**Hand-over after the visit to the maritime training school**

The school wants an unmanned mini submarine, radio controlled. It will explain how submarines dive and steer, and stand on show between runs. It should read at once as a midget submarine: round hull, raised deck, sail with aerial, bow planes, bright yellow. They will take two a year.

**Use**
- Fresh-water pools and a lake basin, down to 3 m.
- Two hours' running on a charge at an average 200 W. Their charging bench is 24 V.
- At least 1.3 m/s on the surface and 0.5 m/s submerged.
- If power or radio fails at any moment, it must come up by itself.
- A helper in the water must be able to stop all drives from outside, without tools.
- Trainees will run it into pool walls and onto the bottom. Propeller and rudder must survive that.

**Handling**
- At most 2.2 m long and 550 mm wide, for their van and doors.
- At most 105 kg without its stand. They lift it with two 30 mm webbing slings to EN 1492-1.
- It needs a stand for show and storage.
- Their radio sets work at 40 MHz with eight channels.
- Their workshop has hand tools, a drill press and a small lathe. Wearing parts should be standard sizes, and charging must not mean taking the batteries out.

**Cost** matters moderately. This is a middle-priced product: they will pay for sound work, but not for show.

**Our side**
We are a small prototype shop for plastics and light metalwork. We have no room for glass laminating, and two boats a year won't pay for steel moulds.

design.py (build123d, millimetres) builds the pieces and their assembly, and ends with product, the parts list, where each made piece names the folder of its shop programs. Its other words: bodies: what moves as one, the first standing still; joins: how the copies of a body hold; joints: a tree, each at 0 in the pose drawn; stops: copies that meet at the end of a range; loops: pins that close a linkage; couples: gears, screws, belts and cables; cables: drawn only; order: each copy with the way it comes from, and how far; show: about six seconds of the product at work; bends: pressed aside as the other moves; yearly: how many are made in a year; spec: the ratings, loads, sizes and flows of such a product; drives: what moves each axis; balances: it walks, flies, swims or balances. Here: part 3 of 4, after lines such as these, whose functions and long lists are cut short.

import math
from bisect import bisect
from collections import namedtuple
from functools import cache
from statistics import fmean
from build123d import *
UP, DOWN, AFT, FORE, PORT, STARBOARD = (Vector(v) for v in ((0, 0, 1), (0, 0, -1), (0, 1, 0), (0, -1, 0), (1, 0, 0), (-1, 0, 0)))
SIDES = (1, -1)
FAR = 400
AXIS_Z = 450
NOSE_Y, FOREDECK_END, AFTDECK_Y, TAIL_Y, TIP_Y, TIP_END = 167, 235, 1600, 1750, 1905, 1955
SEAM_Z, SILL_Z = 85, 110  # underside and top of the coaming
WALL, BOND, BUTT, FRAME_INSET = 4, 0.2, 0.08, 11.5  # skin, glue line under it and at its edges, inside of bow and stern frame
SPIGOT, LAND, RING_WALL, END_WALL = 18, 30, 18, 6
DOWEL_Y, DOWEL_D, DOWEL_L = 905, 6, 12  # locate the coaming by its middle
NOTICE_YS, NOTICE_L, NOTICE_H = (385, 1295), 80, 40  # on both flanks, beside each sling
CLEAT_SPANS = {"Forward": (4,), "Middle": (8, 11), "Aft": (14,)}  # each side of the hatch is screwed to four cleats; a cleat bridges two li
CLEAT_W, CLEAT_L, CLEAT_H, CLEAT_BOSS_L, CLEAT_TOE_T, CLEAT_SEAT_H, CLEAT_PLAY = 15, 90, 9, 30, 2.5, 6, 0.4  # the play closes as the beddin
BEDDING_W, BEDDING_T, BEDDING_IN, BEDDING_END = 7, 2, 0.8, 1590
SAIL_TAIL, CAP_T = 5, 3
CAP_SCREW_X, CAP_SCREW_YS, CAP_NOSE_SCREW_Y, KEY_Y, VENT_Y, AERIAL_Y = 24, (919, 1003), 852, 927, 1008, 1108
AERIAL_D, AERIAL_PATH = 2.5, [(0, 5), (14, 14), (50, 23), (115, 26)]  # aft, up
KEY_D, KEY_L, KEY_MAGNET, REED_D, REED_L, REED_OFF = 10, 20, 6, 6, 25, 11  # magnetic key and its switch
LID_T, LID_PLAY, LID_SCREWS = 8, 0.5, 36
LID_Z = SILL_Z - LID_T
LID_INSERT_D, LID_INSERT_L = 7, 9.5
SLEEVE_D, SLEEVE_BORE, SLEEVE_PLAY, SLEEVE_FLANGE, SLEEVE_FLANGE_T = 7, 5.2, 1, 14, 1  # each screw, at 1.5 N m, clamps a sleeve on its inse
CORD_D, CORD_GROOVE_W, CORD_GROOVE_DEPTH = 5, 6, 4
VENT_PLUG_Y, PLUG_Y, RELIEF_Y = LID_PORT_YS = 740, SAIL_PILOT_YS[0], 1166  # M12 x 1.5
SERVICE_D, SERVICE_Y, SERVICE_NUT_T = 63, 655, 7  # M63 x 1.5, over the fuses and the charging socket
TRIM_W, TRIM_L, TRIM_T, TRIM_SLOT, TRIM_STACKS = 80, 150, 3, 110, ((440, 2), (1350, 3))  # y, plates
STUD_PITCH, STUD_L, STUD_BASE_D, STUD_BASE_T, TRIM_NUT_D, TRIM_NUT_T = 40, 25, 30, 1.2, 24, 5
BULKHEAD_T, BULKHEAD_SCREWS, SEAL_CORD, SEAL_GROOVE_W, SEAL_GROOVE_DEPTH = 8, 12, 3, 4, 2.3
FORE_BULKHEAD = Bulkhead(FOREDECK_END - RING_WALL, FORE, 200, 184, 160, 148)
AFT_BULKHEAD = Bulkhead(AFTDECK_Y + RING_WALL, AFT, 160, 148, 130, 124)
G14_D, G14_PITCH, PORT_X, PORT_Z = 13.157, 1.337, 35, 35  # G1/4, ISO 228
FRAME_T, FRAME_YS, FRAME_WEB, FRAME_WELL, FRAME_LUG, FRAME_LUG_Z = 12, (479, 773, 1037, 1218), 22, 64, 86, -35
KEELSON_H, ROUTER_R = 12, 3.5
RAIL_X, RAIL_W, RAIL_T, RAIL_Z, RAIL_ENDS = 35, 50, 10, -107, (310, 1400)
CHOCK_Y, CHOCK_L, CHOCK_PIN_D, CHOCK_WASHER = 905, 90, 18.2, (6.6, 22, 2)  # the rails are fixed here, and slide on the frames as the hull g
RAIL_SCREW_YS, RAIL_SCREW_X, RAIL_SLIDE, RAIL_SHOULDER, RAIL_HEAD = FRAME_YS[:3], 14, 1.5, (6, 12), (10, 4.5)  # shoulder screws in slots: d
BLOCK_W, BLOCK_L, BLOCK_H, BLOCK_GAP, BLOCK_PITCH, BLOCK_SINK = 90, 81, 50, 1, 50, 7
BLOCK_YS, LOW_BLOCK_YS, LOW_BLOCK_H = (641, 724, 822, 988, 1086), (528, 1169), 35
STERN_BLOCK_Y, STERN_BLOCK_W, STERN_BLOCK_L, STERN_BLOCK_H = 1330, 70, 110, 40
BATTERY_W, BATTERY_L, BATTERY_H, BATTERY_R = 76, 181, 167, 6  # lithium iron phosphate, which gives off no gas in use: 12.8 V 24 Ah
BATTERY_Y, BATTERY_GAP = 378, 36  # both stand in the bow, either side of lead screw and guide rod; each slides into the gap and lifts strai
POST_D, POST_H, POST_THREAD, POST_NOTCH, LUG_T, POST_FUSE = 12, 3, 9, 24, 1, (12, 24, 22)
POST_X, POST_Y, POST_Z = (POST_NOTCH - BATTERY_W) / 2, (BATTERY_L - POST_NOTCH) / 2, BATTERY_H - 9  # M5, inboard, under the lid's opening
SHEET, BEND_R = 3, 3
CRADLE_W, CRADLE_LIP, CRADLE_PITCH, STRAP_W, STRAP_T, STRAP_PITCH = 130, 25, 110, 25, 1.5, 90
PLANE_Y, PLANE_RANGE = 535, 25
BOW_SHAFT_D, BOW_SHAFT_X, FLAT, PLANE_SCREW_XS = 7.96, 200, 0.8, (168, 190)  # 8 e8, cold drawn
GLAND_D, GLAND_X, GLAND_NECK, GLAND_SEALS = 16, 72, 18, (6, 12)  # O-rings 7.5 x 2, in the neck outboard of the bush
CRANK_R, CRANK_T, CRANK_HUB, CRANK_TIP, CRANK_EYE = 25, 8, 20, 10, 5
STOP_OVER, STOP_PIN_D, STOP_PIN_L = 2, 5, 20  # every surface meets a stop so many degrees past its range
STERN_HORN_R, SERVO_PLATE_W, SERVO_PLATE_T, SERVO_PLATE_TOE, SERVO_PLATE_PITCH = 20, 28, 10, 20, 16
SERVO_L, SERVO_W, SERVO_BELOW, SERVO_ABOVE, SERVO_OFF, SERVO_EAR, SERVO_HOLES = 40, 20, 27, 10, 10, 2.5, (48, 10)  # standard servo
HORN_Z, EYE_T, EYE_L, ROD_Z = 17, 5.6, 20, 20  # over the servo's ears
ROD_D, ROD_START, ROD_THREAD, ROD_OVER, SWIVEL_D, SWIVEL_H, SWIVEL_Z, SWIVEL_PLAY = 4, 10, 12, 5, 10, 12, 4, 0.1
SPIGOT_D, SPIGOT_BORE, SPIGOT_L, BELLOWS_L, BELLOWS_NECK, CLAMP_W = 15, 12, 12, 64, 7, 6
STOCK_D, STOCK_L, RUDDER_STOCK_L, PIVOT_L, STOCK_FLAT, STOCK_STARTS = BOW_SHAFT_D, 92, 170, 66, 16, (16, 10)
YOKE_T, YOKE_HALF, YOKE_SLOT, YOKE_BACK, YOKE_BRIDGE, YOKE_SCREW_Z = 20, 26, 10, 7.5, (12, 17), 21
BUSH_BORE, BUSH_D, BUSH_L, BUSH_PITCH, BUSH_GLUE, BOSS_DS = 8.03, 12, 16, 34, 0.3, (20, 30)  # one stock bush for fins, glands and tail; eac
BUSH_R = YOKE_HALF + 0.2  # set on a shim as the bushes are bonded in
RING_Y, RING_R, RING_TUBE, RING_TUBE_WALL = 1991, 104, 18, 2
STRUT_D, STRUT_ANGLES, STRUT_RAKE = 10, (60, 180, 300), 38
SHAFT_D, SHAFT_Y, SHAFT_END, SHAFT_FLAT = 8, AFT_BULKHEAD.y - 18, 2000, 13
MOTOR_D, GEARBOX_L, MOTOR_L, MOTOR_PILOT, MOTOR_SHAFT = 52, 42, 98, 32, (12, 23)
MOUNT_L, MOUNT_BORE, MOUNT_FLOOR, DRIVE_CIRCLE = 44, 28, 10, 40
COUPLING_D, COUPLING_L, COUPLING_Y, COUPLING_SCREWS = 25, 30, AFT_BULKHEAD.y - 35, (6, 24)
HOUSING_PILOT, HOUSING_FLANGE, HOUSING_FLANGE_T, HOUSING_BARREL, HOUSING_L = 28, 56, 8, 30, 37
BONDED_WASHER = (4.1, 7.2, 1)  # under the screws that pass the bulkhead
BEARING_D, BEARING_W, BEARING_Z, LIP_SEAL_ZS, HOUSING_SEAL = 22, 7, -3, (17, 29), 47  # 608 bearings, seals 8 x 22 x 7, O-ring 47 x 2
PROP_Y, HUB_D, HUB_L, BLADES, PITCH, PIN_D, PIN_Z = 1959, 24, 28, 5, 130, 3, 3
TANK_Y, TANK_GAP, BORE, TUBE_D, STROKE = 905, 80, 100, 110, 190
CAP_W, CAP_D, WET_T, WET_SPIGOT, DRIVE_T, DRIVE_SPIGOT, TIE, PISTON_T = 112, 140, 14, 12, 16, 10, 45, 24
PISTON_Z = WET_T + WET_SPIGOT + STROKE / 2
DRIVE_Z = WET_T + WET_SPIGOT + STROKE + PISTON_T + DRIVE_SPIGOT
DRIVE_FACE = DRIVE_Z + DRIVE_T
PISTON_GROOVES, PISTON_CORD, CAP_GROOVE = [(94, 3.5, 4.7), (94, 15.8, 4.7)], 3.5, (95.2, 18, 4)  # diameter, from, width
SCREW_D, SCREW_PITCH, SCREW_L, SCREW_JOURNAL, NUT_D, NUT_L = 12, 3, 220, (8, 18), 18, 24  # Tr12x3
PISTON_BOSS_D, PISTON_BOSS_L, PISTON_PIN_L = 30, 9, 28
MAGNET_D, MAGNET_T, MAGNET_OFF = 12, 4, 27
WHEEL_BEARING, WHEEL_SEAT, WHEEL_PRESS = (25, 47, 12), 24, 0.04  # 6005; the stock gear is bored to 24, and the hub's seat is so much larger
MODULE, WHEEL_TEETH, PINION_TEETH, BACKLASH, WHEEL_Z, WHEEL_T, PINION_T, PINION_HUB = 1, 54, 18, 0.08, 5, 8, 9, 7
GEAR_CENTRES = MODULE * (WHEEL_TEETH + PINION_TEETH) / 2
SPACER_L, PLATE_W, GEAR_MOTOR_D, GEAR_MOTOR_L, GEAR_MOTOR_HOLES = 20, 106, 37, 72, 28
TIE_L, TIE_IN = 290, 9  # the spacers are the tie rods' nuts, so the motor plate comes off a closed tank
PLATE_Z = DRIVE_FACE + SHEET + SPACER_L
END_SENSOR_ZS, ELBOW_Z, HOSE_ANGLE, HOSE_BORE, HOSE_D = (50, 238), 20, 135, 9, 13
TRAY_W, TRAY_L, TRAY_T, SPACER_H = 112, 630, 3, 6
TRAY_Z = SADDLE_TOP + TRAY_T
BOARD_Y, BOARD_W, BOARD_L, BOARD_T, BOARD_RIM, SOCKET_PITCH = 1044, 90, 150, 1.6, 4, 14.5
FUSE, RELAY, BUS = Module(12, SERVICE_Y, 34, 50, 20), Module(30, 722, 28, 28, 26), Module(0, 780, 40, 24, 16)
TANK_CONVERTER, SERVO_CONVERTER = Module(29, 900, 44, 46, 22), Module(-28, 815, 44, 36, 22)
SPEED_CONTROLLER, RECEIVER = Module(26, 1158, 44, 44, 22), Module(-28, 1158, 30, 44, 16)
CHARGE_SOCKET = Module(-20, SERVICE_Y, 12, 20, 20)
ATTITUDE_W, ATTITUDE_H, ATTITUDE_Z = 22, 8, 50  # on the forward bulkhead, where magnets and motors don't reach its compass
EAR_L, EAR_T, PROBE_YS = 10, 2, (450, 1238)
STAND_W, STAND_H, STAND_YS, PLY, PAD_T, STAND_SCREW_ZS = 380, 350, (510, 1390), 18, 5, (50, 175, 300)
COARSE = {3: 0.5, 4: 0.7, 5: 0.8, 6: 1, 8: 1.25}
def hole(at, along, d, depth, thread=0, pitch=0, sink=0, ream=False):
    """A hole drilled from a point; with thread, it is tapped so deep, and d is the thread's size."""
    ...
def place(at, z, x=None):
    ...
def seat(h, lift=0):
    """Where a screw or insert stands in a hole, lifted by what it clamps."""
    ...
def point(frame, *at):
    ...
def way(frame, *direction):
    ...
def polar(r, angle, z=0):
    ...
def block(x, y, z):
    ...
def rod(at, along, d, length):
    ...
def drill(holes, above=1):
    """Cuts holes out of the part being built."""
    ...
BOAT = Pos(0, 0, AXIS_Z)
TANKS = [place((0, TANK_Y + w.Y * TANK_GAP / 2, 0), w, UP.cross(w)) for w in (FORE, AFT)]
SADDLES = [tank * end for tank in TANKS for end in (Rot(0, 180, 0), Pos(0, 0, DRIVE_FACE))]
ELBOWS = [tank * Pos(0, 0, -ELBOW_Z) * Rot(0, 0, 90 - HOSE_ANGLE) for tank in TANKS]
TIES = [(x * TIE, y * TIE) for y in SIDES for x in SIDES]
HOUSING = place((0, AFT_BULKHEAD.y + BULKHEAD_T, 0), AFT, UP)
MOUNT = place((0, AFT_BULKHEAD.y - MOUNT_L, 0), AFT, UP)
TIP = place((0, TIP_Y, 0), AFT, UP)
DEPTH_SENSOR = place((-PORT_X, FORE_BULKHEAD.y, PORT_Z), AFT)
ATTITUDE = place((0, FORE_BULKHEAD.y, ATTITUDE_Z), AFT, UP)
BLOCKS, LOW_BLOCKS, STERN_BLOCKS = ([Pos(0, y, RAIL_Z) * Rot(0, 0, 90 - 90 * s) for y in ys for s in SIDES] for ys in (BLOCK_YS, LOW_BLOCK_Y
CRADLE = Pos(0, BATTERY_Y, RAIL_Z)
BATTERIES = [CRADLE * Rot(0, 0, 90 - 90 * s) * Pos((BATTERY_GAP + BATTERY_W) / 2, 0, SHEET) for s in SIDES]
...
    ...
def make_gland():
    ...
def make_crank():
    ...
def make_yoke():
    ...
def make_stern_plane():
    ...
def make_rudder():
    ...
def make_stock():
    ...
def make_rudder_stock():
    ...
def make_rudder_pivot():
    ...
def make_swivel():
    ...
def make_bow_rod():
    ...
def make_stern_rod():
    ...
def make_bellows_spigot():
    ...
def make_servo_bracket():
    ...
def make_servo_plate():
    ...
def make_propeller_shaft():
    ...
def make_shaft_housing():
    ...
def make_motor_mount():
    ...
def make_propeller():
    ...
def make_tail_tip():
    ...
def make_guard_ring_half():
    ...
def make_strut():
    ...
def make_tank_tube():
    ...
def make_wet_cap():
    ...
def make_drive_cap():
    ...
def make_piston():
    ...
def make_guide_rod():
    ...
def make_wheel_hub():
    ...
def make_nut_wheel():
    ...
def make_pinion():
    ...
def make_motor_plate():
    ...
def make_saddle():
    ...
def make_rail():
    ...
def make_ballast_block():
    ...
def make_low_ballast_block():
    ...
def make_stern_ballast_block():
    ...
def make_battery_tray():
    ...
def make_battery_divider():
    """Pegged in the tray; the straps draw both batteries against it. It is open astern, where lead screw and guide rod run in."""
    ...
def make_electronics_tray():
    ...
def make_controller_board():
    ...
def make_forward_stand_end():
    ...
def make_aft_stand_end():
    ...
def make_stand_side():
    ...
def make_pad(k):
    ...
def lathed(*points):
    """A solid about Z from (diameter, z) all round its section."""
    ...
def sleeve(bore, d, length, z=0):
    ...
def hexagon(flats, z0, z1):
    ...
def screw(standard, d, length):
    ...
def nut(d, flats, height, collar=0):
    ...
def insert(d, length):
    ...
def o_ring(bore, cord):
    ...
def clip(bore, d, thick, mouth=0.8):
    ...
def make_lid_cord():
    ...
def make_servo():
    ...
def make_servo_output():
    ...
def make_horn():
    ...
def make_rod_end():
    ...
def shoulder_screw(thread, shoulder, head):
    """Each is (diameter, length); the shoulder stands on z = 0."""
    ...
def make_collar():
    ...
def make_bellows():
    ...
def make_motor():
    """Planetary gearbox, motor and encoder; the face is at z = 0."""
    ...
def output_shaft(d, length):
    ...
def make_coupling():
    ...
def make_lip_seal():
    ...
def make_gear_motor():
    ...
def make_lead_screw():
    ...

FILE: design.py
def make_end_sensor():
    """On a tie rod, with X outward from the tube."""
    with BuildPart() as part:
        add(block((TUBE_D / 2 + 0.1 - TIE * math.sqrt(2), 5), (-5.5, 5.5), (-10, 10)))
        drill([hole((0, 0, 10), DOWN, 5.1, 20)])
    return part.part


def make_elbow():
    """The thread points to +Z and the barb to +X."""
    with BuildPart() as part:
        add([rod((0, 0, 0), UP, G14_D, 10), hexagon(17, -7, 0), rod((0, 0, -7), DOWN, 15, ELBOW_Z), rod((0, 0, -ELBOW_Z), PORT, HOSE_BORE, 34)])
        drill([hole((0, 0, 10), DOWN, 7, ELBOW_Z + 13.5), hole((34, 0, -ELBOW_Z), STARBOARD, 6.5, 34)])
    return part.part


INLET_THREAD, INLET_L = 16, 36


def make_inlet():
    with BuildPart() as part:
        add(lathed((6.5, -INLET_L), (HOSE_BORE, -INLET_L), (HOSE_BORE, -INLET_THREAD), (12, -INLET_THREAD), (12, 0), (26, 0), (24, 3), (0, 3), (0, 2), (11, 2), (6.5, -2)))
        add(hexagon(24, -INLET_L, 3), mode=Mode.INTERSECT)
        drill([hole(p, DOWN, 2.2, 2) for p in [polar(3.6, 60 * k, 3) for k in range(6)] + [UP * 3]])
    return part.part


def ear_clamp(d):
    with BuildPart() as part:
        add([sleeve(d - 0.3, d + 1, CLAMP_W), block((d / 2, d / 2 + 3), (-2, 2), (0, CLAMP_W))])
    return part.part


def make_battery():
    """Upright; the plus post is the one toward +Y."""
    with BuildPart() as part:
        add(block((-BATTERY_W / 2, BATTERY_W / 2), (-BATTERY_L / 2, BATTERY_L / 2), (0, BATTERY_H)))
        fillet(part.edges(), BATTERY_R)
        for s in SIDES:
            add(block((POST_X + POST_NOTCH / 2, -FAR), (s * (POST_Y - POST_NOTCH / 2), s * FAR), (POST_Z - POST_H, FAR)), mode=Mode.SUBTRACT)
            add(rod((POST_X, s * POST_Y, POST_Z), DOWN, POST_D, POST_H))
        drill([hole((POST_X, s * POST_Y, POST_Z), DOWN, 5, POST_THREAD) for s in SIDES])
    return part.part


def make_battery_fuse():
    """Its lug lies on the post at the origin."""
    (w, l, h), x, top = POST_FUSE, POST_NOTCH / 2 + 0.5, BATTERY_H - POST_Z
    with BuildPart() as part:
        add([block((-5.5, x), (-5.5, 5.5), (0, LUG_T)), block((x, x + w), (-l / 2, l / 2), (top - h, top))])
        drill([hole((0, 0, LUG_T), DOWN, 5.3, LUG_T)])
    return part.part


def make_strap():
    with BuildPart() as part:
        with BuildSketch(Plane.XZ):
            for grow, mode in ((STRAP_T, Mode.ADD), (0, Mode.SUBTRACT)):
                x, rail = BATTERY_GAP / 2 + BATTERY_W - BATTERY_R, RAIL_X + RAIL_W / 2 - 1
                half = [(rail, BATTERY_R - RAIL_T), (x, SHEET + BATTERY_R), (x, SHEET + BATTERY_H - BATTERY_R)]
                add(offset(Polygon(*half, *[(-u, v) for u, v in half[::-1]], align=None, mode=Mode.PRIVATE), BATTERY_R + grow, mode=Mode.PRIVATE), mode=mode)
        extrude(amount=STRAP_W / 2, both=True)
        add(block((-60, -25), (-15, 15), (SHEET + BATTERY_H + 0.5, SHEET + BATTERY_H + 7)))
    return part.part


def make_module(m):
    """A potted or cased unit with two ears."""
    with BuildPart() as part:
        with BuildSketch():
            RectangleRounded(m.w, m.l, 2)
        extrude(amount=m.h)
        with BuildSketch():
            SlotOverall(m.l + 2 * EAR_L, EAR_L, rotation=90)
            with GridLocations(0, m.l + EAR_L, 1, 2):
                Circle(1.7, mode=Mode.SUBTRACT)
        extrude(amount=EAR_T)
    return part.part


def make_charging_socket():
    with BuildPart() as part:
        add(make_module(CHARGE_SOCKET))
        with BuildSketch(Plane.XY.offset(CHARGE_SOCKET.h)) as mouth:  # XT60
            Rectangle(8, 15.5)
            chamfer(mouth.vertices().group_by(Axis.Y)[0], 2.5)
        extrude(amount=-8, mode=Mode.SUBTRACT)
    return part.part


def make_plate_spacer():
    with BuildPart() as part:
        add(hexagon(8, 0, SPACER_L))
        drill([hole((0, 0, SPACER_L), DOWN, 5, SPACER_L)])
    return part.part


def make_trim_stud():
    return lathed((0, 0), (STUD_BASE_D, 0), (STUD_BASE_D, STUD_BASE_T), (6, STUD_BASE_T), (6, STUD_BASE_T + STUD_L - 0.6), (4.8, STUD_BASE_T + STUD_L), (0, STUD_BASE_T + STUD_L))


def make_board_spacer():
    with BuildPart() as part:
        add([hexagon(5.5, 0, SPACER_H), rod((0, 0, 0), DOWN, 3, 5)])
        drill([hole((0, 0, SPACER_H), DOWN, 3, 5)])
    return part.part


def fitting(d, thread, flats, head, body=None, passage=0):
    """A hexagon on z = 0 with its thread below it, and a round body (diameter, length) above."""
    with BuildPart() as part:
        add([hexagon(flats, 0, head), rod((0, 0, 0), DOWN, d, thread)])
        if body:
            add(rod((0, 0, head), UP, *body))
        if passage:
            drill([hole((0, 0, -thread), UP, 3, passage)])
    return part.part


def make_aerial_base():
    with BuildPart() as part:
        add(fitting(6, 10, 10, 3, (7, 2)))
        drill([hole((0, *AERIAL_PATH[0]), DOWN, AERIAL_D, 8)])
    return part.part


def make_aerial():
    with BuildPart() as part:
        with BuildLine(Plane.YZ) as path:
            Spline(*AERIAL_PATH, tangents=[(0, 1), (1, 0)])
        sweep(Face(Wire.make_circle(AERIAL_D / 2, Plane(path.line @ 0))), path.line)
        add(rod(path.line @ 0, DOWN, AERIAL_D, 8))
    return part.part


def make_leak_probe():
    with BuildPart() as part:
        add(block((-FRAME_T / 2, -FRAME_T / 2 - 6), (-12, 12), (2, KEELSON_H)))
    return part.part


# ---- Where the small parts stand

def set_screw(tip, outward, length):
    return place(tip + outward * length, outward)


def copies(frames, part):
    return [BOAT * frame * part for frame in frames]


BULKHEADS = (FORE_BULKHEAD, AFT_BULKHEAD)
PLANE_AXIS = Vector(0, PLANE_Y, SEAM_Z)
BOW_FLAT = BOW_SHAFT_D / 2 - FLAT
GLANDS = [place(PLANE_AXIS + w * GLAND_X, w) for w in (PORT, STARBOARD)]
COLLAR = place(PLANE_AXIS + STARBOARD * CRANK_X, STARBOARD, UP)
PLANE_SCREW_SPOTS = [PLANE_AXIS + PORT * s * x for s in SIDES for x in PLANE_SCREW_XS]
STOCKS = [fin * Pos(0, 0, STOCK_STARTS[k // 2]) for k, fin in enumerate(FINS)]
SHAFT = place((0, SHAFT_Y, 0), AFT, UP)
PROPELLER = place((0, PROP_Y, 0), AFT, UP)
COUPLING = place((0, COUPLING_Y, 0), AFT, UP)
RING = place((0, RING_Y, 0), AFT, UP)
STRUTS = [TIP * Rot(0, 0, a) * Pos(RING_R, 0, RING_Y - TIP_Y) * Rot(0, 180 + STRUT_RAKE, 0) * Pos(0, 0, RING_TUBE / 2 + 0.1) for a in STRUT_ANGLES]
PISTONS = [tank * Pos(0, 0, PISTON_Z) for tank in TANKS]
WHEELS = [tank * Pos(0, 0, DRIVE_FACE) for tank in TANKS]
GEAR_MOTORS = [tank * Pos(0, GEAR_CENTRES, PLATE_Z + SHEET) * Rot(0, 180, 0) for tank in TANKS]
PINIONS = [tank * Pos(0, GEAR_CENTRES, DRIVE_FACE + WHEEL_Z - 0.5) * Rot(0, 0, 90) for tank in TANKS]
PINION_SHAFTS = [place(m.position, way(m, 0, 0, 1), UP) for m in GEAR_MOTORS]
END_SENSORS = [tank * Pos(TIE, TIE, z) * Rot(0, 0, 45) for tank in TANKS for z in END_SENSOR_ZS]
INLETS = [seat(h, 0.25) for h in INLET_HOLES]
HOSES = [place(point(e, 16, 0, 0), way(e, 1, 0, 0), AFT) for e in ELBOWS]
HOSE_L = 112
KEY_SEAT, AERIAL_SEAT = (Pos(0, y, SAIL_TOP + CAP_T) for y in (KEY_Y, AERIAL_Y))
PLUS_POSTS = [b * Pos(POST_X, POST_Y, POST_Z) * Rot(0, 0, 180) for b in BATTERIES]
CLEATED = {s * (span + end) % LID_SCREWS for spans in CLEAT_SPANS.values() for span in spans for end in (0, 1) for s in SIDES}
TRIM_STUDS = [Pos(0, y + s * STUD_PITCH / 2, SILL_Z) for y, _ in TRIM_STACKS for s in SIDES]
TRIM_PLATES = [Pos(0, y, SILL_Z + STUD_BASE_T + k * TRIM_T) for y, count in TRIM_STACKS for k in range(count)]
TRIM_NUTS = [Pos(0, y + s * STUD_PITCH / 2, SILL_Z + STUD_BASE_T + count * TRIM_T) for y, count in TRIM_STACKS for s in SIDES]
STAND_ENDS = [place((0, y + w.Y * -PLY / 2, 0), w, UP.cross(w)) for y, w in zip(STAND_YS, (FORE, AFT))]
STAND_SIDES = [place((w.X * (STAND_W / 2 - PLY), sum(STAND_YS) / 2, 0), w, UP.cross(w)) for w in (PORT, STARBOARD)]

SEATS = {  # screws and inserts, in the boat's frame
    "Rail screw": [seat(h) for holes in FRAME_HOLES for h in holes],
    "Rail insert": [seat(h) for holes in FRAME_HOLES for h in holes],
    "Rail washer": [seat(h, RAIL_T) for holes in FRAME_HOLES for h in holes],
    "Chock insert": [seat(h) for h in CHOCK_HOLES],
    "Chock washer": [Pos(s * RAIL_X, CHOCK_Y, RAIL_Z) for s in SIDES],
    "Chock screw": [Pos(s * RAIL_X, CHOCK_Y, RAIL_Z + CHOCK_WASHER[2]) for s in SIDES],
    "Cover screw": [seat(h) for h in COVER_SCREW_HOLES],
    "Cover insert": [seat(h) for h in under(COVER_SCREW_HOLES)],
    "Skeg screw": [seat(h) for h in SKEG_HOLES],
    "Skeg insert": [seat(h, -0.6) for holes in SKEG_SHELL_HOLES for h in under(holes)],
    "Skin screw": [seat(h) for h in NOSE_HOLES + TAIL_HOLES + HATCH_HOLES],
    "Skin insert": [seat(h, -0.6) for h in under(NOSE_HOLES + TAIL_HOLES + HATCH_HOLES)],
    "Flange insert": [seat(h) for h in LID_INSERT_HOLES],
    "Lid sleeve": [seat(h) for h in LID_HOLES],
    "Lid screw": [seat(h, SLEEVE_FLANGE_T + CLEAT_TOE_T * (k in CLEATED)) for k, h in enumerate(LID_HOLES)],
    "Hatch screw": [seat(h) for h in HATCH_SIDE_HOLES],
    "Bulkhead screw": [bulkhead_frame(b) * seat(h, BULKHEAD_T) for b in BULKHEADS for h in seat_holes(b)],
    "Cap screw": [seat(h) for h in CAP_HOLES],
    "Cap insert": [seat(h, -CAP_T) for h in CAP_HOLES],
    "Ballast screw": [b * seat(h, -BLOCK_SINK) for b in BLOCKS for h in block_holes(BLOCK_H)],
    "Low ballast screw": [b * seat(h, -BLOCK_SINK) for b in LOW_BLOCKS for h in block_holes(LOW_BLOCK_H)],
    "Stern ballast screw": [b * seat(h, -BLOCK_SINK) for b in STERN_BLOCKS for h in block_holes(STERN_BLOCK_H)],
    "Post screw": [p * Pos(0, 0, LUG_T) for p in PLUS_POSTS],
    "Battery tray screw": [CRADLE * seat(h) for h in CRADLE_HOLES],
    "Bracket screw": [seat(h, SHEET) for h in FOOT_HOLES],
    "Bracket insert": [seat(h) for h in FOOT_HOLES],
    "Servo plate washer": SERVO_PLATE_SEATS,
    "Servo plate screw": [s * Pos(0, 0, BONDED_WASHER[2]) for s in SERVO_PLATE_SEATS],
    "Servo screw": [s * seat(h, SERVO_EAR) for s in SERVOS for h in SERVO_HOLE_LIST],
    "Horn screw": [h * Pos(0, 0, HORN_Z) for h in HORNS],
    "Link pin": [h * Pos(k.horn.length, 0, HORN_Z) for h, k in zip(HORNS, LINKS)],
    "Swivel screw": [s * Pos(0, 0, SWIVEL_Z + ROD_D / 2 + 6) for s in SWIVELS],
    "Crank screw": [set_screw(point(CRANK, 0, 0, CRANK_T / 2) + UP * BOW_FLAT, UP, 6), set_screw(point(COLLAR, BOW_SHAFT_D / 2, 0, CRANK_T / 2), UP, 6)],
    "Plane screw": [set_screw(p + DOWN * BOW_FLAT, DOWN, 6) for p in PLANE_SCREW_SPOTS],
    "Plane insert": [place(p + DOWN * 9.5, DOWN) for p in PLANE_SCREW_SPOTS],
    "Yoke screw": [set_screw(point(fin, FLAT - STOCK_D / 2, 0, YOKE_SCREW_Z), FORE, 6) for fin in FINS],
    "Coupling screw": [set_screw(point(COUPLING, d / 2 - FLAT, 0, z), UP, 6) for d, z in zip((MOTOR_SHAFT[0], SHAFT_D), COUPLING_SCREWS)],
    "Motor screw": [MOUNT * Pos(h.at.X, h.at.Y, MOUNT_FLOOR) for h in MOUNT_HOLES],
    "Housing washer": [HOUSING * Pos(h.at.X, h.at.Y, HOUSING_FLANGE_T) for h in HOUSING_HOLES],
    "Housing screw": [HOUSING * Pos(h.at.X, h.at.Y, HOUSING_FLANGE_T + BONDED_WASHER[2]) for h in HOUSING_HOLES],
    "Tip screw": [TIP * seat(h, END_WALL) for h in TIP_HOLES],
    "Pinion screw": [set_screw(point(p, 3 - FLAT, 0, PINION_THREAD.at.Z), UP, 4) for p in PINIONS],
    "Magnet screw": [p * seat(MAGNET_POCKET) for p in PISTONS],
    "Gear motor screw": [m * Pos(p + UP * SHEET) for m in GEAR_MOTORS for p in GEAR_MOTOR_SPOTS],
    "Tie nut": [tank * Pos(x, y, -SHEET) * Rot(180, 0, 0) for tank in TANKS for x, y in TIES],
    "Motor plate screw": [tank * Pos(x, y, PLATE_Z + SHEET) for tank in TANKS for x, y in TIES],
    "Saddle screw": [Pos(point(s, *p)) for s in SADDLES for p in SADDLE_FOOT_SPOTS],
    "Tray screw": [Pos(p) for p in TRAY_SPOTS],
    "Module screw": [seat(h, EAR_T) for h in MODULE_HOLES],
    "Board spacer": [seat(h) for h in BOARD_HOLES],
    "Board screw": [seat(h, SPACER_H + BOARD_T) for h in BOARD_HOLES],
    "Stand screw": [BOAT.inverse() * end * seat(h, -0.1) for end in STAND_ENDS for h in STAND_HOLES],
}
SCREWS = {
    "Chock screw": ("ISO4762", 6, 12), "Cover screw": ("ISO10642", 4, 10), "Skeg screw": ("ISO10642", 4, 16), "Low ballast screw": ("ISO4762", 6, LOW_BLOCK_H), "Post screw": ("ISO4762", 5, 8),
    "Stern ballast screw": ("ISO4762", 6, STERN_BLOCK_H), "Hatch screw": ("ISO10642", 4, 10),
    "Servo plate screw": ("ISO4762", 4, 16), "Motor plate screw": ("ISO4762", 5, 10), "Skin screw": ("ISO10642", 4, 10), "Lid screw": ("ISO7380", 5, 20), "Bulkhead screw": ("ISO4762", 5, 16), "Cap screw": ("ISO10642", 3, 8),
    "Ballast screw": ("ISO4762", 6, 50), "Battery tray screw": ("ISO10642", 3, 12), "Bracket screw": ("ISO4762", 4, 10), "Servo screw": ("ISO4762", 3, 8), "Horn screw": ("ISO7380", 3, 8),
    "Swivel screw": ("ISO4026", 4, 6), "Crank screw": ("ISO4026", 4, 6), "Plane screw": ("ISO4026", 4, 6), "Yoke screw": ("ISO4026", 4, 6), "Coupling screw": ("ISO4026", 4, 6),
    "Motor screw": ("ISO4762", 5, 16), "Housing screw": ("ISO4762", 4, 25), "Tip screw": ("ISO4762", 4, 12), "Pinion screw": ("ISO4026", 3, 4), "Gear motor screw": ("ISO4762", 3, 8),
    "Magnet screw": ("ISO10642", 3, 12), "Saddle screw": ("ISO4762", 5, 12), "Tray screw": ("ISO4762", 3, 6), "Module screw": ("ISO4762", 3, 5), "Board screw": ("ISO7380", 3, 6), "Stand screw": ("WOOD", 4, 50),
}


def screws(name):
    return copies(SEATS[name], screw(*SCREWS[name]))


if __name__ == "__main__":
    assembly = Compound(children=[
        BOAT * make_port_shell(),  # Port shell-1
        BOAT * make_starboard_shell(),  # Starboard shell-1
        BOAT * make_coaming(),  # Coaming-1
        BOAT * make_port_sheer_strip(),  # Port sheer strip-1
        BOAT * make_starboard_sheer_strip(),  # Starboard sheer strip-1
        *copies([seat(h, -h.depth) for h in DOWEL_HOLES], rod((0, 0, 0), UP, DOWEL_D, DOWEL_L)),  # Coaming dowel
        BOAT * make_bow_frame(),  # Bow frame-1
        BOAT * make_stern_frame(),  # Stern frame-1
        BOAT * make_nose_cap(),  # Nose cap-1
        BOAT * make_tail_cone(),  # Tail cone-1
        *copies(COVERS, make_tail_cover()),  # Tail cover
        *screws("Cover screw"),  # Cover screw
        *copies(SEATS["Cover insert"], insert(4, 6)),  # Cover insert
        BOAT * make_skeg(),  # Skeg-1
        *screws("Skeg screw"),  # Skeg screw
        *copies(SEATS["Skeg insert"], insert(4, 6)),  # Skeg insert
        BOAT * make_forward_sling_seat(),  # Forward sling seat-1
        BOAT * make_aft_sling_seat(),  # Aft sling seat-1
        BOAT * make_keelson(),  # Keelson-1
        BOAT * make_first_frame(),  # First frame-1
        BOAT * make_second_frame(),  # Second frame-1
        BOAT * make_third_frame(),  # Third frame-1
        BOAT * make_fourth_frame(),  # Fourth frame-1
        *copies([Pos(s * RAIL_X, 0, RAIL_Z) for s in SIDES], make_rail()),  # Rail
        *copies(SEATS["Rail screw"], shoulder_screw((5, 9.5), RAIL_SHOULDER, RAIL_HEAD)),  # Rail screw
        *copies(SEATS["Rail washer"], sleeve(6.4, 12, 1.6)),  # Rail washer
        *copies(SEATS["Rail insert"], insert(5, 8)),  # Rail insert
        BOAT * make_chock(),  # Chock-1
        *copies(SEATS["Chock insert"], insert(6, 10)),  # Chock insert
        *copies(SEATS["Chock washer"], sleeve(*CHOCK_WASHER)),  # Chock washer
        *screws("Chock screw"),  # Chock screw
        *screws("Skin screw"),  # Skin screw
        *copies(SEATS["Skin insert"], insert(4, 6)),  # Skin insert
        *copies(SEATS["Flange insert"], sleeve(5, LID_INSERT_D, LID_INSERT_L, -LID_INSERT_L)),  # Flange insert
        BOAT * seat(EYE_HOLE_IN_NOSE) * make_towing_eye(),  # Towing eye-1
        BOAT * seat(EYE_HOLE_IN_NOSE) * insert(6, 10),  # Eye insert-1
        BOAT * bulkhead_frame(FORE_BULKHEAD) * make_forward_seat_ring(),  # Forward seat ring-1
        BOAT * bulkhead_frame(AFT_BULKHEAD) * make_aft_seat_ring(),  # Aft seat ring-1
        BOAT * bulkhead_frame(FORE_BULKHEAD) * make_forward_bulkhead(),  # Forward bulkhead-1
        BOAT * bulkhead_frame(AFT_BULKHEAD) * make_aft_bulkhead(),  # Aft bulkhead-1
        BOAT * bulkhead_frame(FORE_BULKHEAD) * Pos(0, 0, SEAL_GROOVE_DEPTH / 2) * o_ring(FORE_BULKHEAD.seal, SEAL_CORD),  # Forward bulkhead seal-1
        BOAT * bulkhead_frame(AFT_BULKHEAD) * Pos(0, 0, SEAL_GROOVE_DEPTH / 2) * o_ring(AFT_BULKHEAD.seal, SEAL_CORD),  # Aft bulkhead seal-1
        *screws("Bulkhead screw"),  # Bulkhead screw
        BOAT * DEPTH_SENSOR * fitting(G14_D, 12, 22, 8, (21, 45), 12),  # Depth sensor-1
        BOAT * make_lid(),  # Lid-1
        BOAT * Pos(0, 0, LID_Z - CORD_GROOVE_DEPTH / 2) * make_lid_cord(),  # Lid cord-1
        *copies(SEATS["Lid sleeve"], make_lid_sleeve()),  # Lid sleeve
        *screws("Lid screw"),  # Lid screw
        BOAT * Pos(0, PLUG_Y, SILL_Z) * fitting(12, 16, 17, 4, (15, 36)),  # Sail plug-1
        BOAT * Pos(0, VENT_PLUG_Y, SILL_Z) * fitting(12, 16, 17, 4, (13, 12)),  # Vent-1
        BOAT * Pos(0, RELIEF_Y, SILL_Z) * fitting(12, 16, 17, 4, (16, 14), 16),  # Relief valve-1
        *copies([Pos(0, y, LID_Z - 6) for y in LID_PORT_YS], nut(12, 18, 6)),  # Lid nut

        BOAT * seat(SERVICE_PORT) * fitting(SERVICE_D, 16, 68, 6),  # Service plug-1
        BOAT * seat(SERVICE_PORT, -LID_T - SERVICE_NUT_T) * nut(SERVICE_D, 70, SERVICE_NUT_T),  # Service nut-1
        *copies(TRIM_STUDS, make_trim_stud()),  # Trim stud
        *copies(TRIM_PLATES, make_trim_plate()),  # Trim plate
        *copies(TRIM_NUTS, sleeve(6, TRIM_NUT_D, TRIM_NUT_T)),  # Trim nut

        BOAT * make_hatch(),  # Hatch-1
        BOAT * make_hatch_post(),  # Hatch post-1
        *copies(CLEATS["Forward"], make_forward_cleat()),  # Forward cleat
        *copies(CLEATS["Middle"], make_middle_cleat()),  # Middle cleat
        *copies(CLEATS["Aft"], make_aft_cleat()),  # Aft cleat
        *screws("Hatch screw"),  # Hatch screw
        *copies([Pos(0, 0, SILL_Z + BEDDING_T / 2) * Rot(0, turn, 0) for turn in (0, 180)], make_hatch_bedding()),  # Hatch bedding
        BOAT * make_nose_band(),  # Nose band-1
        BOAT * make_hatch_band(),  # Hatch band-1
        BOAT * make_sill_band(),  # Sill band-1
        *copies([Rot(0, turn, 0) for turn in (0, 180)], notice(NOTICE_YS[0])),  # Forward notice
        *copies([Rot(0, turn, 0) for turn in (0, 180)], notice(NOTICE_YS[1])),  # Aft notice
        BOAT * make_sail(),  # Sail-1
        BOAT * make_sail_cap(),  # Sail cap-1
        *screws("Cap screw"),  # Cap screw
        *copies(SEATS["Cap insert"], insert(3, 5)),  # Cap insert
        BOAT * AERIAL_SEAT * make_aerial_base(),  # Aerial base-1
        BOAT * AERIAL_SEAT * make_aerial(),  # Aerial-1
        BOAT * AERIAL_SEAT * Pos(0, 0, -CAP_T - 3.2) * nut(6, 10, 3.2),  # Aerial nut-1
        BOAT * KEY_SEAT * make_key(),  # Key-1
        BOAT * KEY_SEAT * Pos(0, 0, -KEY_L) * rod((0, 0, 0), UP, KEY_MAGNET, KEY_MAGNET),  # Key magnet-1
        BOAT * KEY_SEAT * Pos(0, 0, -7) * o_ring(7.5, 1.5),  # Key ring-1
        BOAT * Pos(0, KEY_Y + REED_OFF, SAIL_TOP - REED_L) * rod((0, 0, 0), UP, REED_D, REED_L - 1),  # Key switch-1

        BOAT * make_port_plane_root(),  # Port plane root-1
        BOAT * make_starboard_plane_root(),  # Starboard plane root-1
        BOAT * Pos(PLANE_AXIS) * make_port_bow_plane(),  # Port bow plane-1
        BOAT * Pos(PLANE_AXIS) * make_starboard_bow_plane(),  # Starboard bow plane-1
        *copies(SEATS["Plane insert"], insert(4, 5)),  # Plane insert
        *screws("Plane screw"),  # Plane screw
        *copies([g * Pos(0, 0, GLAND_BUSH_Z) for g in GLANDS], sleeve(BUSH_BORE, BUSH_D, BUSH_L)),  # Gland bush
        *copies(GLANDS, make_gland()),  # Gland
        *copies([g * Pos(0, 0, GLAND_L - z) for g in GLANDS for z in GLAND_SEALS], o_ring(7.5, 2)),  # Gland seal
        BOAT * place(PLANE_AXIS, PORT, UP) * make_bow_shaft(),  # Bow shaft-1
        BOAT * CRANK * make_crank(),  # Crank-1
        *copies([CRANK * Pos(p) for p in STOP_PIN_SPOTS], rod((0, 0, 0), UP, STOP_PIN_D, STOP_PIN_L)),  # Stop pin
        BOAT * COLLAR * make_collar(),  # Collar-1
        *screws("Crank screw"),  # Crank screw
        BOAT * SERVOS[0] * make_servo_bracket(),  # Servo bracket-1
        *screws("Bracket screw"),  # Bracket screw
        *copies(SEATS["Bracket insert"], insert(4, 6)),  # Bracket insert
        *copies(SERVOS[1:], make_servo_plate()),  # Servo plate
        *copies(SEATS["Servo plate washer"], sleeve(*BONDED_WASHER)),  # Servo plate washer
        *screws("Servo plate screw"),  # Servo plate screw
        *copies(SERVOS, make_servo()),  # Servo
        *screws("Servo screw"),  # Servo screw
        *copies(HORNS, make_servo_output()),  # Servo output
        *copies(HORNS, make_horn()),  # Horn
        *screws("Horn screw"),  # Horn screw
        *copies(SEATS["Link pin"], shoulder_screw((3, 4), (4, 6), (7, 3))),  # Link pin
        *copies(EYES, make_rod_end()),  # Rod end
        BOAT * place(point(EYES[0], ROD_START, 0, 0), LINKS[0].rod) * make_bow_rod(),  # Bow rod-1
        *copies([place(point(e, ROD_START, 0, 0), AFT) for e in EYES[1:]], make_stern_rod()),  # Stern rod
        *copies(SWIVELS, make_swivel()),  # Swivel
        *copies([s * Pos(0, 0, -CRANK_T - 0.92) for s in SWIVELS], clip(4, 9, 0.7)),  # Swivel clip
        *screws("Swivel screw"),  # Swivel screw
        *copies(SPIGOTS, make_bellows_spigot()),  # Bellows spigot
        *copies(SPIGOTS, make_bellows()),  # Bellows
        *copies([s * Pos(0, 0, 4) for s in SPIGOTS], ear_clamp(SPIGOT_D + 2)),  # Bellows clip
        *copies([s * Pos(0, 0, BELLOWS_L - CLAMP_W - 1) for s in SPIGOTS], ear_clamp(BELLOWS_NECK)),  # Neck clip
        *copies(YOKES, make_yoke()),  # Yoke
        *screws("Yoke screw"),  # Yoke screw
        *copies(STOCKS[:2], make_stock()),  # Stock
        BOAT * STOCKS[2] * make_rudder_pivot(),  # Rudder pivot-1
        BOAT * STOCKS[3] * make_rudder_stock(),  # Rudder stock-1
        *copies([fin * Pos(0, 0, BUSH_R + k * BUSH_PITCH) for fin in FINS for k in (0, 1)], sleeve(BUSH_BORE, BUSH_D, BUSH_L)),  # Fin bush
        *copies(FINS[:2], make_stern_plane()),  # Stern plane
        BOAT * FINS[3] * make_rudder(),  # Rudder-1

        BOAT * MOUNT * make_motor(),  # Drive motor-1
        BOAT * MOUNT * output_shaft(*MOTOR_SHAFT),  # Drive motor output-1
        BOAT * MOUNT * make_motor_mount(),  # Motor mount-1
        *screws("Motor screw"),  # Motor screw
        BOAT * COUPLING * make_coupling(),  # Coupling-1
        *screws("Coupling screw"),  # Coupling screw
        BOAT * HOUSING * make_shaft_housing(),  # Shaft housing-1
        BOAT * HOUSING * Pos(0, 0, HOUSING_GROOVE[2] / 2) * o_ring(HOUSING_SEAL, 2),  # Housing seal-1
        *copies(SEATS["Housing washer"], sleeve(*BONDED_WASHER)),  # Housing washer
        *screws("Housing screw"),  # Housing screw
        *copies([HOUSING * Pos(0, 0, BEARING_Z + k * BEARING_W) for k in (0, 1)], sleeve(12.7, BEARING_D, BEARING_W)),  # Shaft bearing
        *copies([HOUSING * Pos(0, 0, BEARING_Z + k * BEARING_W) for k in (0, 1)], sleeve(SHAFT_D, 12.5, BEARING_W)),  # Shaft bearing inner ring
        *copies([SHAFT * Pos(0, 0, z + 0.025) for z in CLIP_ZS], clip(6, 12, 0.7)),  # Shaft clip
        *copies([HOUSING * Pos(0, 0, z) for z in LIP_SEAL_ZS], make_lip_seal()),  # Lip seal
        BOAT * SHAFT * make_propeller_shaft(),  # Propeller shaft-1
        BOAT * PROPELLER * make_propeller(),  # Propeller-1
        BOAT * PROPELLER * place((0, -8, PIN_Z), AFT) * rod((0, 0, 0), UP, PIN_D, 16),  # Drive pin-1
        BOAT * PROPELLER * Pos(0, 0, HUB_L) * sleeve(6.4, 12, 1.6),  # Propeller washer-1
        BOAT * PROPELLER * Pos(0, 0, HUB_L + 1.6) * nut(6, 10, 5.2, 1.8),  # Propeller nut-1
        BOAT * TIP * make_tail_tip(),  # Tail tip-1
        *screws("Tip screw"),  # Tip screw
        BOAT * TIP * Pos(0, 0, TIP_L - BUSH_L) * sleeve(BUSH_BORE, BUSH_D, BUSH_L),  # Tail bush-1
        *copies([RING * Rot(0, 0, s * 90) for s in SIDES], make_guard_ring_half()),  # Guard ring half
        *copies(STRUTS, make_strut()),  # Strut

        *copies([tank * Pos(0, 0, WET_T) for tank in TANKS], make_tank_tube()),  # Tank tube
        *copies(TANKS, make_wet_cap()),  # Wet cap
        *copies([tank * Pos(0, 0, CAP_GROOVE[1] + CAP_GROOVE[2] / 2) for tank in TANKS], o_ring(94.6, 3)),  # Cap seal
        *copies([tank * Pos(0, 0, DRIVE_Z) for tank in TANKS], make_drive_cap()),  # Drive cap
        *copies(PISTONS, make_piston()),  # Piston
        *copies([p * Pos(0, 0, z + width / 2) for p in PISTONS for _, z, width in PISTON_GROOVES], o_ring(93.5, PISTON_CORD)),  # Piston seal
        *copies(SEATS["Magnet screw"], lathed((3.4, -MAGNET_T), (MAGNET_D, -MAGNET_T), (MAGNET_D, 0), (6.72, 0), (3.4, -1.66))),  # Piston magnet
        *screws("Magnet screw"),  # Magnet screw
        *copies([p * Pos(PISTON_SOCKET.at) for p in PISTONS], make_lead_screw()),  # Lead screw
        *copies([p * seat(PISTON_PIN_HOLE, -1) for p in PISTONS], rod((0, 0, 0), DOWN, PIN_D, PISTON_PIN_L)),  # Piston pin
        *copies([p * Pos(GUIDE_HOLE.at) for p in PISTONS], make_guide_rod()),  # Guide rod
        *copies(WHEELS, make_wheel_hub()),  # Wheel hub
        *copies(WHEELS, make_nut_wheel()),  # Nut wheel
        *copies([w * Pos(0, 0, HUB_BOTTOM) for w in WHEELS], sleeve(SCREW_D + 0.1, NUT_D, NUT_L)),  # Lead nut
        *copies([w * Pos(0, 0, -WHEEL_BEARING[2]) for w in WHEELS], sleeve(32.2, *WHEEL_BEARING[1:])),  # Wheel bearing
        *copies([w * Pos(0, 0, -WHEEL_BEARING[2]) for w in WHEELS], sleeve(WHEEL_BEARING[0], 32, WHEEL_BEARING[2])),  # Wheel bearing inner ring
        *copies([w * Pos(0, 0, -WHEEL_BEARING[2] - 1.22) for w in WHEELS], clip(23.9, 30, 1.2, 0.15)),  # Wheel circlip
        *copies(PINIONS, make_pinion()),  # Pinion
        *screws("Pinion screw"),  # Pinion screw
        *copies(GEAR_MOTORS, make_gear_motor()),  # Tank motor
        *copies(PINION_SHAFTS, output_shaft(6, SPACER_L + 1)),  # Tank motor output
        *screws("Gear motor screw"),  # Gear motor screw
        *copies([tank * Pos(0, 0, PLATE_Z) for tank in TANKS], make_motor_plate()),  # Motor plate
        *copies([tank * Pos(x, y, PLATE_Z - SPACER_L) for tank in TANKS for x, y in TIES], make_plate_spacer()),  # Plate spacer
        *screws("Motor plate screw"),  # Motor plate screw
        *copies([tank * Pos(x, y, PLATE_Z - SPACER_L + TIE_IN) for tank in TANKS for x, y in TIES], rod((0, 0, 0), DOWN, 5, TIE_L)),  # Tie rod
        *copies(SEATS["Tie nut"], nut(5, 8, 4.7, 1.5)),  # Tie nut
        *copies(END_SENSORS, make_end_sensor()),  # End sensor
        *copies(SADDLES, make_saddle()),  # Saddle
        *screws("Saddle screw"),  # Saddle screw
        *copies([e * Pos(0, 0, ELBOW_Z) for e in ELBOWS], make_elbow()),  # Elbow
        *copies(HOSES, sleeve(HOSE_BORE - 0.3, HOSE_D, HOSE_L)),  # Hose
        *copies([h * Pos(0, 0, z) for h in HOSES for z in (6, HOSE_L - CLAMP_W - 3)], ear_clamp(HOSE_D)),  # Hose clip
        *copies(INLETS, make_inlet()),  # Inlet
        *copies([i * Pos(0, 0, -WALL - 6.75) for i in INLETS], nut(12, 18, 6)),  # Inlet nut

        *copies(BLOCKS, make_ballast_block()),  # Ballast block
        *screws("Ballast screw"),  # Ballast screw
        *copies(LOW_BLOCKS, make_low_ballast_block()),  # Low ballast block
        *screws("Low ballast screw"),  # Low ballast screw
        *copies(STERN_BLOCKS, make_stern_ballast_block()),  # Stern ballast block
        *screws("Stern ballast screw"),  # Stern ballast screw
        BOAT * CRADLE * make_battery_tray(),  # Battery tray-1
        *screws("Battery tray screw"),  # Battery tray screw
        *copies(BATTERIES, make_battery()),  # Battery
        BOAT * CRADLE * make_battery_divider(),  # Battery divider-1
        *copies(PLUS_POSTS, make_battery_fuse()),  # Battery fuse
        *screws("Post screw"),  # Post screw
        *copies([CRADLE * Pos(0, s * STRAP_PITCH / 2, 0) for s in SIDES], make_strap()),  # Battery strap
        BOAT * make_electronics_tray(),  # Electronics tray-1
        *screws("Tray screw"),  # Tray screw
        BOAT * Pos(FUSE.x, FUSE.y, TRAY_Z) * make_module(FUSE),  # Fuse holder-1
        BOAT * Pos(RELAY.x, RELAY.y, TRAY_Z) * make_module(RELAY),  # Main relay-1
        BOAT * Pos(BUS.x, BUS.y, TRAY_Z) * make_module(BUS),  # Terminal block-1
        BOAT * Pos(TANK_CONVERTER.x, TANK_CONVERTER.y, TRAY_Z) * make_module(TANK_CONVERTER),  # Tank converter-1
        BOAT * Pos(SERVO_CONVERTER.x, SERVO_CONVERTER.y, TRAY_Z) * make_module(SERVO_CONVERTER),  # Servo converter-1
        BOAT * Pos(CHARGE_SOCKET.x, CHARGE_SOCKET.y, TRAY_Z) * make_charging_socket(),  # Charging socket-1
        BOAT * ATTITUDE * Box(ATTITUDE_W, ATTITUDE_W, ATTITUDE_H, align=(Align.CENTER, Align.CENTER, Align.MIN)),  # Attitude sensor-1
        BOAT * Pos(SPEED_CONTROLLER.x, SPEED_CONTROLLER.y, TRAY_Z) * make_module(SPEED_CONTROLLER),  # Speed controller-1
        BOAT * Pos(RECEIVER.x, RECEIVER.y, TRAY_Z) * make_module(RECEIVER),  # Receiver-1
        *screws("Module screw"),  # Module screw
        BOAT * Pos(0, BOARD_Y, TRAY_Z + SPACER_H) * make_controller_board(),  # Controller board-1
        *copies(SEATS["Board spacer"], make_board_spacer()),  # Board spacer
        *screws("Board screw"),  # Board screw
        *copies([Pos(0, y, keel_z(y)) for y in PROBE_YS], make_leak_probe()),  # Leak probe

        STAND_ENDS[0] * make_forward_stand_end(),  # Forward stand end-1
        STAND_ENDS[1] * make_aft_stand_end(),  # Aft stand end-1
        *copies([BOAT.inverse() * side for side in STAND_SIDES], make_stand_side()),  # Stand side
        *screws("Stand screw"),  # Stand screw
        STAND_ENDS[0] * make_pad(0),  # Forward pad-1
        STAND_ENDS[1] * make_pad(1),  # Aft pad-1
    ])


# ---- The product

YELLOW, ORANGE, STAND_GREY = "#e6c41e paint", "#d9731f paint", "#6f7680 paint"
ALUMINIUM, SHEET_METAL, STAINLESS, BRASS, ACETAL = "aluminium 6061-T6", "aluminium 5052-H32", "stainless steel 316", "brass C360", "acetal (POM)"
SERVO = "digital servo 40 x 20 x 40, 6 V 3 A, 4.4 N m, metal gears 300:1, potentiometer"
DRIVE_MOTOR = "DC motor 24 V 150 W 3600 rpm, with planetary gearbox 3:1 and Hall encoder, 52 mm"
TANK_MOTOR = "DC gear motor 12 V 12 W, 30:1, 190 rpm, 0.45 N m, with pulse encoder, 37 mm"
LEAD_SCREW = "lead screw Tr12x3, 220 long with a cross drilled journal 8 x 18, and round bronze nut 18 x 24"
TAPE = "grey self-adhesive edging tape, 0.5 thick"


def xyz(v):
    return [round(c, 3) for c in v]


def spot(v):
    return xyz(Vector(v) + UP * AXIS_Z)


def named(name, *numbers):
    return [f"{name}-{n}" for n in numbers]


def some(name, count, k=0):
    """The k-th lot of so many copies."""
    return named(name, *range(k * count + 1, (k + 1) * count + 1))


def thread(d, pitch, start, end, male=False):
    return {"male": male, "d": d, "pitch": pitch, "from": xyz(Vector(start)), "to": xyz(Vector(end))}


def tapped(holes):
    return [thread(h.d, h.pitch, h.at, h.at + h.along * h.thread) for h in holes if h.thread]


def threaded(piece):
    return [thread(d, COARSE[d], UP * z0, UP * z1, True) for d, z0, z1 in piece.threads]


def made(material, finish=None, **more):
    return {"material": material, "finish": finish or material, **more}


def bought(name, finish, grams, *threads, **more):
    return {"bought": name, "finish": finish, "grams": grams, **({"threads": list(threads)} if threads else {}), **more}


PIECES = {
    **{name: made("ABS", YELLOW) for name in ("Port shell", "Starboard shell", "Coaming", "Hatch", "Sail cap")},
    **{name: made("PA12", YELLOW) for name in ("Bow frame", "Stern frame", "Nose cap", "Tail cone", "Sail", "Port plane root", "Starboard plane root", "Port bow plane", "Starboard bow plane", "Stern plane", "Rudder", "Skeg", "Tail cover")},
    **{f"{end} sling seat": made("PA12", YELLOW) for end in ("Forward", "Aft")},
    **{f"{kind} cleat": made(BRASS) for kind in CLEATS},
    **{f"{name} frame": made("ABS", "light grey plastic") for name in ("First", "Second", "Third", "Fourth")},
    **{name: made("plywood", STAND_GREY) for name in ("Forward stand end", "Aft stand end", "Stand side")},
    **{name: made(ALUMINIUM, "anodised aluminium") for name in ("Forward bulkhead", "Aft bulkhead", "Shaft housing", "Motor mount", "Servo plate")},
    **{f"{end} seat ring": made(ALUMINIUM, "anodised aluminium") for end in ("Forward", "Aft")},
    **{name: made(SHEET_METAL, "aluminium") for name in ("Servo bracket", "Saddle", "Motor plate", "Battery tray", "Electronics tray")},
    **{name: made(STAINLESS) for name in ("Bow shaft", "Stock", "Rudder stock", "Rudder pivot", "Swivel", "Trim plate", "Lid sleeve")},
    **{name: made(STAINLESS, threads=threaded(piece)) for name, piece in (("Towing eye", TOWING_EYE), ("Propeller shaft", PROPELLER_SHAFT), ("Bow rod", BOW_ROD), ("Stern rod", STERN_ROD), ("Guide rod", GUIDE_ROD))},
    **{name: made(BRASS) for name in ("Crank", "Yoke", "Bellows spigot", "Wheel hub")},
    **{name: made(ACETAL, "white plastic") for name in ("Wet cap", "Drive cap")},
    "Piston": made(ACETAL, "white plastic", threads=tapped([GUIDE_HOLE, MAGNET_THREAD])),
    "Key": made("ABS", "#9a5a3c plastic"),
    **{name: made("ABS", "light grey plastic") for name in ("Keelson", "Port sheer strip", "Starboard sheer strip")},
    **{name: made("PA12", "dark grey plastic") for name in ("Hatch post", "Chock", "Battery divider")},
    "Hatch bedding": made("foam", "black foam"),
    "Lid": made("PC", "clear"),
    "Tank tube": made("acrylic", "clear"),
    "Gland": made("phosphor bronze", "bronze"),
    "Propeller": made("brass CC754S", "#23262e paint"),
    "Tail tip": made(ALUMINIUM, ORANGE),
    "Strut": made(ALUMINIUM, ORANGE),
    "Guard ring half": made("aluminium 6061-T4", ORANGE),
    "Rail": made("mild steel S235", "zinc steel"),
    **{name: made("mild steel S235", "dark grey paint") for name in ("Ballast block", "Low ballast block", "Stern ballast block")},
    "Controller board": made("FR4", "green"),
}
for name, piece in PIECES.items():
    piece["folder"] = name.lower().replace(" ", "_")
PIECES |= {name: {"bought": f"{standard} {'M' * standard.startswith('ISO')}{d}x{length}", "finish": "stainless steel", "material": STAINLESS} for name, (standard, d, length) in SCREWS.items()}
PIECES |= {name: {"bought": size, "finish": "stainless steel", "material": STAINLESS} for name, size in {
    "Coaming dowel": f"ISO2338 {DOWEL_D}x{DOWEL_L}", "Stop pin": f"ISO2338 {STOP_PIN_D}x{STOP_PIN_L}",
    "Tie rod": f"ROD M5x{TIE_L}", "Tie nut": "ISO7040 M5", "Propeller nut": "ISO7040 M6", "Propeller washer": "ISO7089 M6", "Rail washer": "ISO7089 M6", "Drive pin": "ISO2338 3x16", "Aerial nut": "ISO4035 M6",
    "Lid nut": "ISO4035 M12x1.5", "Inlet nut": "ISO4035 M12x1.5", "Swivel clip": "DIN6799 4", "Shaft clip": "DIN6799 6",
    "Shaft bearing": "BEARING 608", "Shaft bearing inner ring": "BEARING 608", "Wheel bearing": "BEARING 6005", "Wheel bearing inner ring": "BEARING 6005"}.items()}
PIECES |= {name: {"bought": size} for name, size in {
    "Skin insert": "INSERT M4x6", "Eye insert": "INSERT M6x10", "Cap insert": "INSERT M3x5", "Plane insert": "INSERT M4x5",
    "Rail insert": "INSERT M5x8", "Chock insert": "INSERT M6x10", "Cover insert": "INSERT M4x6", "Skeg insert": "INSERT M4x6", "Bracket insert": "INSERT M4x6",
    "Key magnet": "MAGNET 6x6", "Forward bulkhead seal": "ORING 160x3", "Aft bulkhead seal": "ORING 130x3", "Housing seal": "ORING 47x2",
    "Gland seal": "ORING 7.5x2", "Cap seal": "ORING 94x3", "Piston seal": "ORING 93x3.5", "Key ring": "ORING 7.5x1.5"}.items()}  # the tanks' rings are drawn stretched
PIECES |= {
    "Flange insert": bought("knurled heat-set insert M5, 7 x 9.5, brass", "brass", 1.5, thread(5, 0.8, (0, 0, 0), DOWN * LID_INSERT_L), material="brass"),
    "Lid cord": bought("O-ring cord NBR 5 mm, spliced", "black rubber", 63, material="rubber NBR"),
    "Nose band": bought(TAPE, "#8f8a92 plastic", 9, material="PVC", flexible=True),
    "Hatch band": bought(TAPE + ", hatch length", "#aaa6ac plastic", 32, material="PVC", flexible=True),
    "Sill band": bought(TAPE + ", sill length", "#aaa6ac plastic", 30, material="PVC", flexible=True),
    **{f"{end} notice": bought("printed vinyl label 80 x 40, laminated: Set down only on the stand. On a bare floor the boat rolls over and can crush a foot.", "white plastic", 2, material="PVC", flexible=True) for end in ("Forward", "Aft")},
    "Forward pad": bought("sponge rubber strip 18 x 5, 290 long", "black rubber", 9, material="foam"),
    "Aft pad": bought("sponge rubber strip 18 x 5, 230 long", "black rubber", 7, material="foam"),
    "Depth sensor": bought("pressure transducer G1/4 with seal, 0 to 2 bar absolute, 5 V", "stainless steel", 75, thread(G14_D, G14_PITCH, (0, 0, 0), DOWN * 12, True)),
    "Vent": bought("bulkhead vacuum test port M12, with seal and screw plug", "red paint", 16, thread(12, 1.5, (0, 0, 0), DOWN * 16, True)),
    "Relief valve": bought("pressure relief valve M12 for underwater housings, with seal, opens outward at 0.2 bar", "stainless steel", 30, thread(12, 1.5, (0, 0, 0), DOWN * 16, True)),
    "Service plug": bought("blanking plug M63 x 1.5 with O-ring, polyamide, IP68", "black plastic", 45, thread(SERVICE_D, 1.5, (0, 0, 0), DOWN * 16, True)),
    "Service nut": bought("lock nut M63 x 1.5, polyamide", "black plastic", 10, thread(SERVICE_D, 1.5, (0, 0, 0), UP * SERVICE_NUT_T)),
    "Trim stud": bought("bonding stud M6 x 25 on a base of 30, stainless", "stainless steel", 11, thread(6, 1, UP * (STUD_BASE_T + STUD_L), UP * STUD_BASE_T, True)),
    "Trim nut": bought("flat knurled nut M6, 24 x 5, stainless", "stainless steel", 16, thread(6, 1, (0, 0, 0), UP * TRIM_NUT_T)),
    "Rail screw": bought("shoulder screw ISO 7379 6 x 12, M5, stainless", "stainless steel", 6, thread(5, 0.8, (0, 0, 0), DOWN * 9.5, True)),
    "Chock washer": bought("large washer 6.6 x 22 x 2, stainless", "stainless steel", 5),
    "Charging socket": bought("keyed two-pole socket XT60, surface mounted, 30 A", "yellow plastic", 7),
    "Sail plug": bought("watertight bulkhead connector M12, 3 poles, with seal and plug", "black plastic", 30, thread(12, 1.5, (0, 0, 0), DOWN * 16, True)),
    "Aerial base": bought("watertight aerial base M6, for wire of 2.5", "#23285a plastic", 5, thread(6, 1, (0, 0, 0), DOWN * 10, True)),
    "Aerial": bought("insulated wire aerial 2.5, 40 MHz, base-loaded", "light grey plastic", 2),
    "Key switch": bought("potted reed switch 6 x 24, 100 V 0.5 A", "black plastic", 2),
    "Collar": bought("shaft collar DIN 705 A 8, stainless", "stainless steel", 9, thread(4, 0.7, (8, 0, CRANK_T / 2), (4, 0, CRANK_T / 2))),
    "Servo": bought(SERVO, "black plastic", 69),
    "Servo output": bought(SERVO, "brass", 2.6, thread(3, 0.5, UP * (HORN_Z - 2), UP * (HORN_Z - 9))),
    "Horn": bought("servo horn, aluminium, 25-tooth spline, holes at 20 and 25", "red paint", 4, *[thread(3, 0.5, (r, 0, HORN_Z), (r, 0, HORN_Z - 4.5)) for r in (STERN_HORN_R, CRANK_R)]),
    "Link pin": bought("shoulder screw 4 x 6, M3, stainless", "stainless steel", 2, thread(3, 0.5, (0, 0, 0), DOWN * 4, True)),
    "Rod end": bought("rod end M4 with a plain eye of 4, brass", "brass", 6, thread(ROD_D, COARSE[ROD_D], PORT * EYE_L, PORT * (ROD_START - 2))),
    "Bellows": bought("pushrod bellows, 15 on the spigot, 4 on the rod", "black rubber", 5, material="rubber NBR"),
    "Bellows clip": bought("ear clamp 17, stainless", "stainless steel", 2.5, flexible=True),
    "Neck clip": bought("ear clamp 7, stainless", "stainless steel", 1),
    **{name: bought("bonded sealing washer M4, 4.1 x 7.2 x 1, stainless with NBR lip", "stainless steel", 0.2) for name in ("Housing washer", "Servo plate washer")},
    **{name: bought("plain bush 8 x 12 x 16, sintered bronze", "bronze", 7) for name in ("Fin bush", "Gland bush", "Tail bush")},
    "Nut wheel": bought("spur gear module 1, 54 teeth, steel, bored to 24 and faced to 8", "steel", 115),
    "Pinion": bought("spur gear module 1, 18 teeth, steel, bore 6, faced to 9, with hub 14 x 7 tapped M3", "steel", 23, thread(3, 0.5, (7, 0, PINION_T + PINION_HUB / 2), (3, 0, PINION_T + PINION_HUB / 2))),
    "Piston pin": bought("spring pin ISO 8752 3 x 28, stainless", "stainless steel", 1),
    "Drive motor": bought(DRIVE_MOTOR, "dark grey paint", 1390, *[thread(5, 0.8, (h.at.X, h.at.Y, 0), (h.at.X, h.at.Y, -10)) for h in MOUNT_HOLES]),
    "Drive motor output": bought(DRIVE_MOTOR, "steel", 31),
    "Coupling": bought("flexible jaw coupling 25 x 30, bores 12 and 8, 3 N m", "aluminium", 30, *[thread(4, 0.7, (COUPLING_D / 2, 0, z), (MOTOR_SHAFT[0] / 2, 0, z)) for z in COUPLING_SCREWS]),
    "Lip seal": bought("radial shaft seal 8 x 22 x 7, NBR", "black rubber", 4, material="rubber NBR"),
    "Piston magnet": bought("ring magnet 12 x 4, countersunk for M3", "chrome", 3),
    "Lead screw": bought(LEAD_SCREW, "steel", 160),
    "Lead nut": bought(LEAD_SCREW, "bronze", 32),
    "Wheel circlip": bought("circlip DIN 471 25 x 1.2", "blackened steel", 2, material="spring steel", flexible=True),
    "Tank motor": bought(TANK_MOTOR, "steel", 195, *[thread(3, 0.5, p, p + DOWN * 7) for p in GEAR_MOTOR_SPOTS]),
    "Tank motor output": bought(TANK_MOTOR, "steel", 7),
    "Plate spacer": bought("hexagon spacer M5 x 20, tapped through, stainless", "stainless steel", 6, thread(5, 0.8, (0, 0, 0), UP * SPACER_L)),
    "End sensor": bought("reed sensor for cylinders with tie rod clamp, 30 V 0.1 A", "black plastic", 6),
    "Elbow": bought("swivel hose elbow G1/4 to 8 mm barb, with O-ring, brass", "brass", 48, thread(G14_D, G14_PITCH, (0, 0, 0), UP * 10, True)),
    "Hose": bought("silicone hose 8 x 2", "clear", 10, material="silicone", flexible=True),
    "Hose clip": bought("ear clamp 13, stainless", "stainless steel", 2, flexible=True),
    "Inlet": bought("through-hull fitting M12 with strainer and spanner flats, 8 mm barb, brass", "brass", 24, thread(12, 1.5, (0, 0, 0), DOWN * INLET_THREAD, True)),
    "Battery": bought("LiFePO4 battery 12.8 V 24 Ah, 181 x 76 x 167, with protection board (BMS) 30 A and thermistor, for use in series", "black plastic", 3000,
                      *[thread(5, 0.8, (POST_X, s * POST_Y, POST_Z), (POST_X, s * POST_Y, POST_Z - POST_THREAD)) for s in SIDES]),
    "Battery fuse": bought("terminal fuse holder with lug, and blade fuse 32 V 20 A", "black plastic", 12),
    "Battery strap": bought("webbing strap 25 mm with cam buckle", "#1e3c8c fabric", 45, material="fabric"),
    "Fuse holder": bought("mini blade fuse block, 2 live and 3 switched ways, with fuses 32 V: 10 A, three of 5 A, 1 A", "black plastic", 40),
    "Main relay": bought("relay 24 V coil 1.6 W with diode, contact 30 A", "blue plastic", 40),
    "Terminal block": bought("terminal block, 3 through ways and a minus bar, 30 A", "grey plastic", 35),

    "Tank converter": bought("DC converter 24 V to 12 V 5 A, potted", "aluminium", 90),
    "Servo converter": bought("DC converter 24 V to 6 V 10 A, potted", "aluminium", 75),
    "Attitude sensor": bought("attitude sensor with compass, I2C, 5 V, on an adhesive pad", "black plastic", 8),
    "Speed controller": bought("reversing speed controller for DC motors, 24 V 20 A, with current limit and stall cut-out", "red paint", 80),
    "Receiver": bought("radio receiver 40 MHz, 8 channels, 5 V", "black plastic", 22),
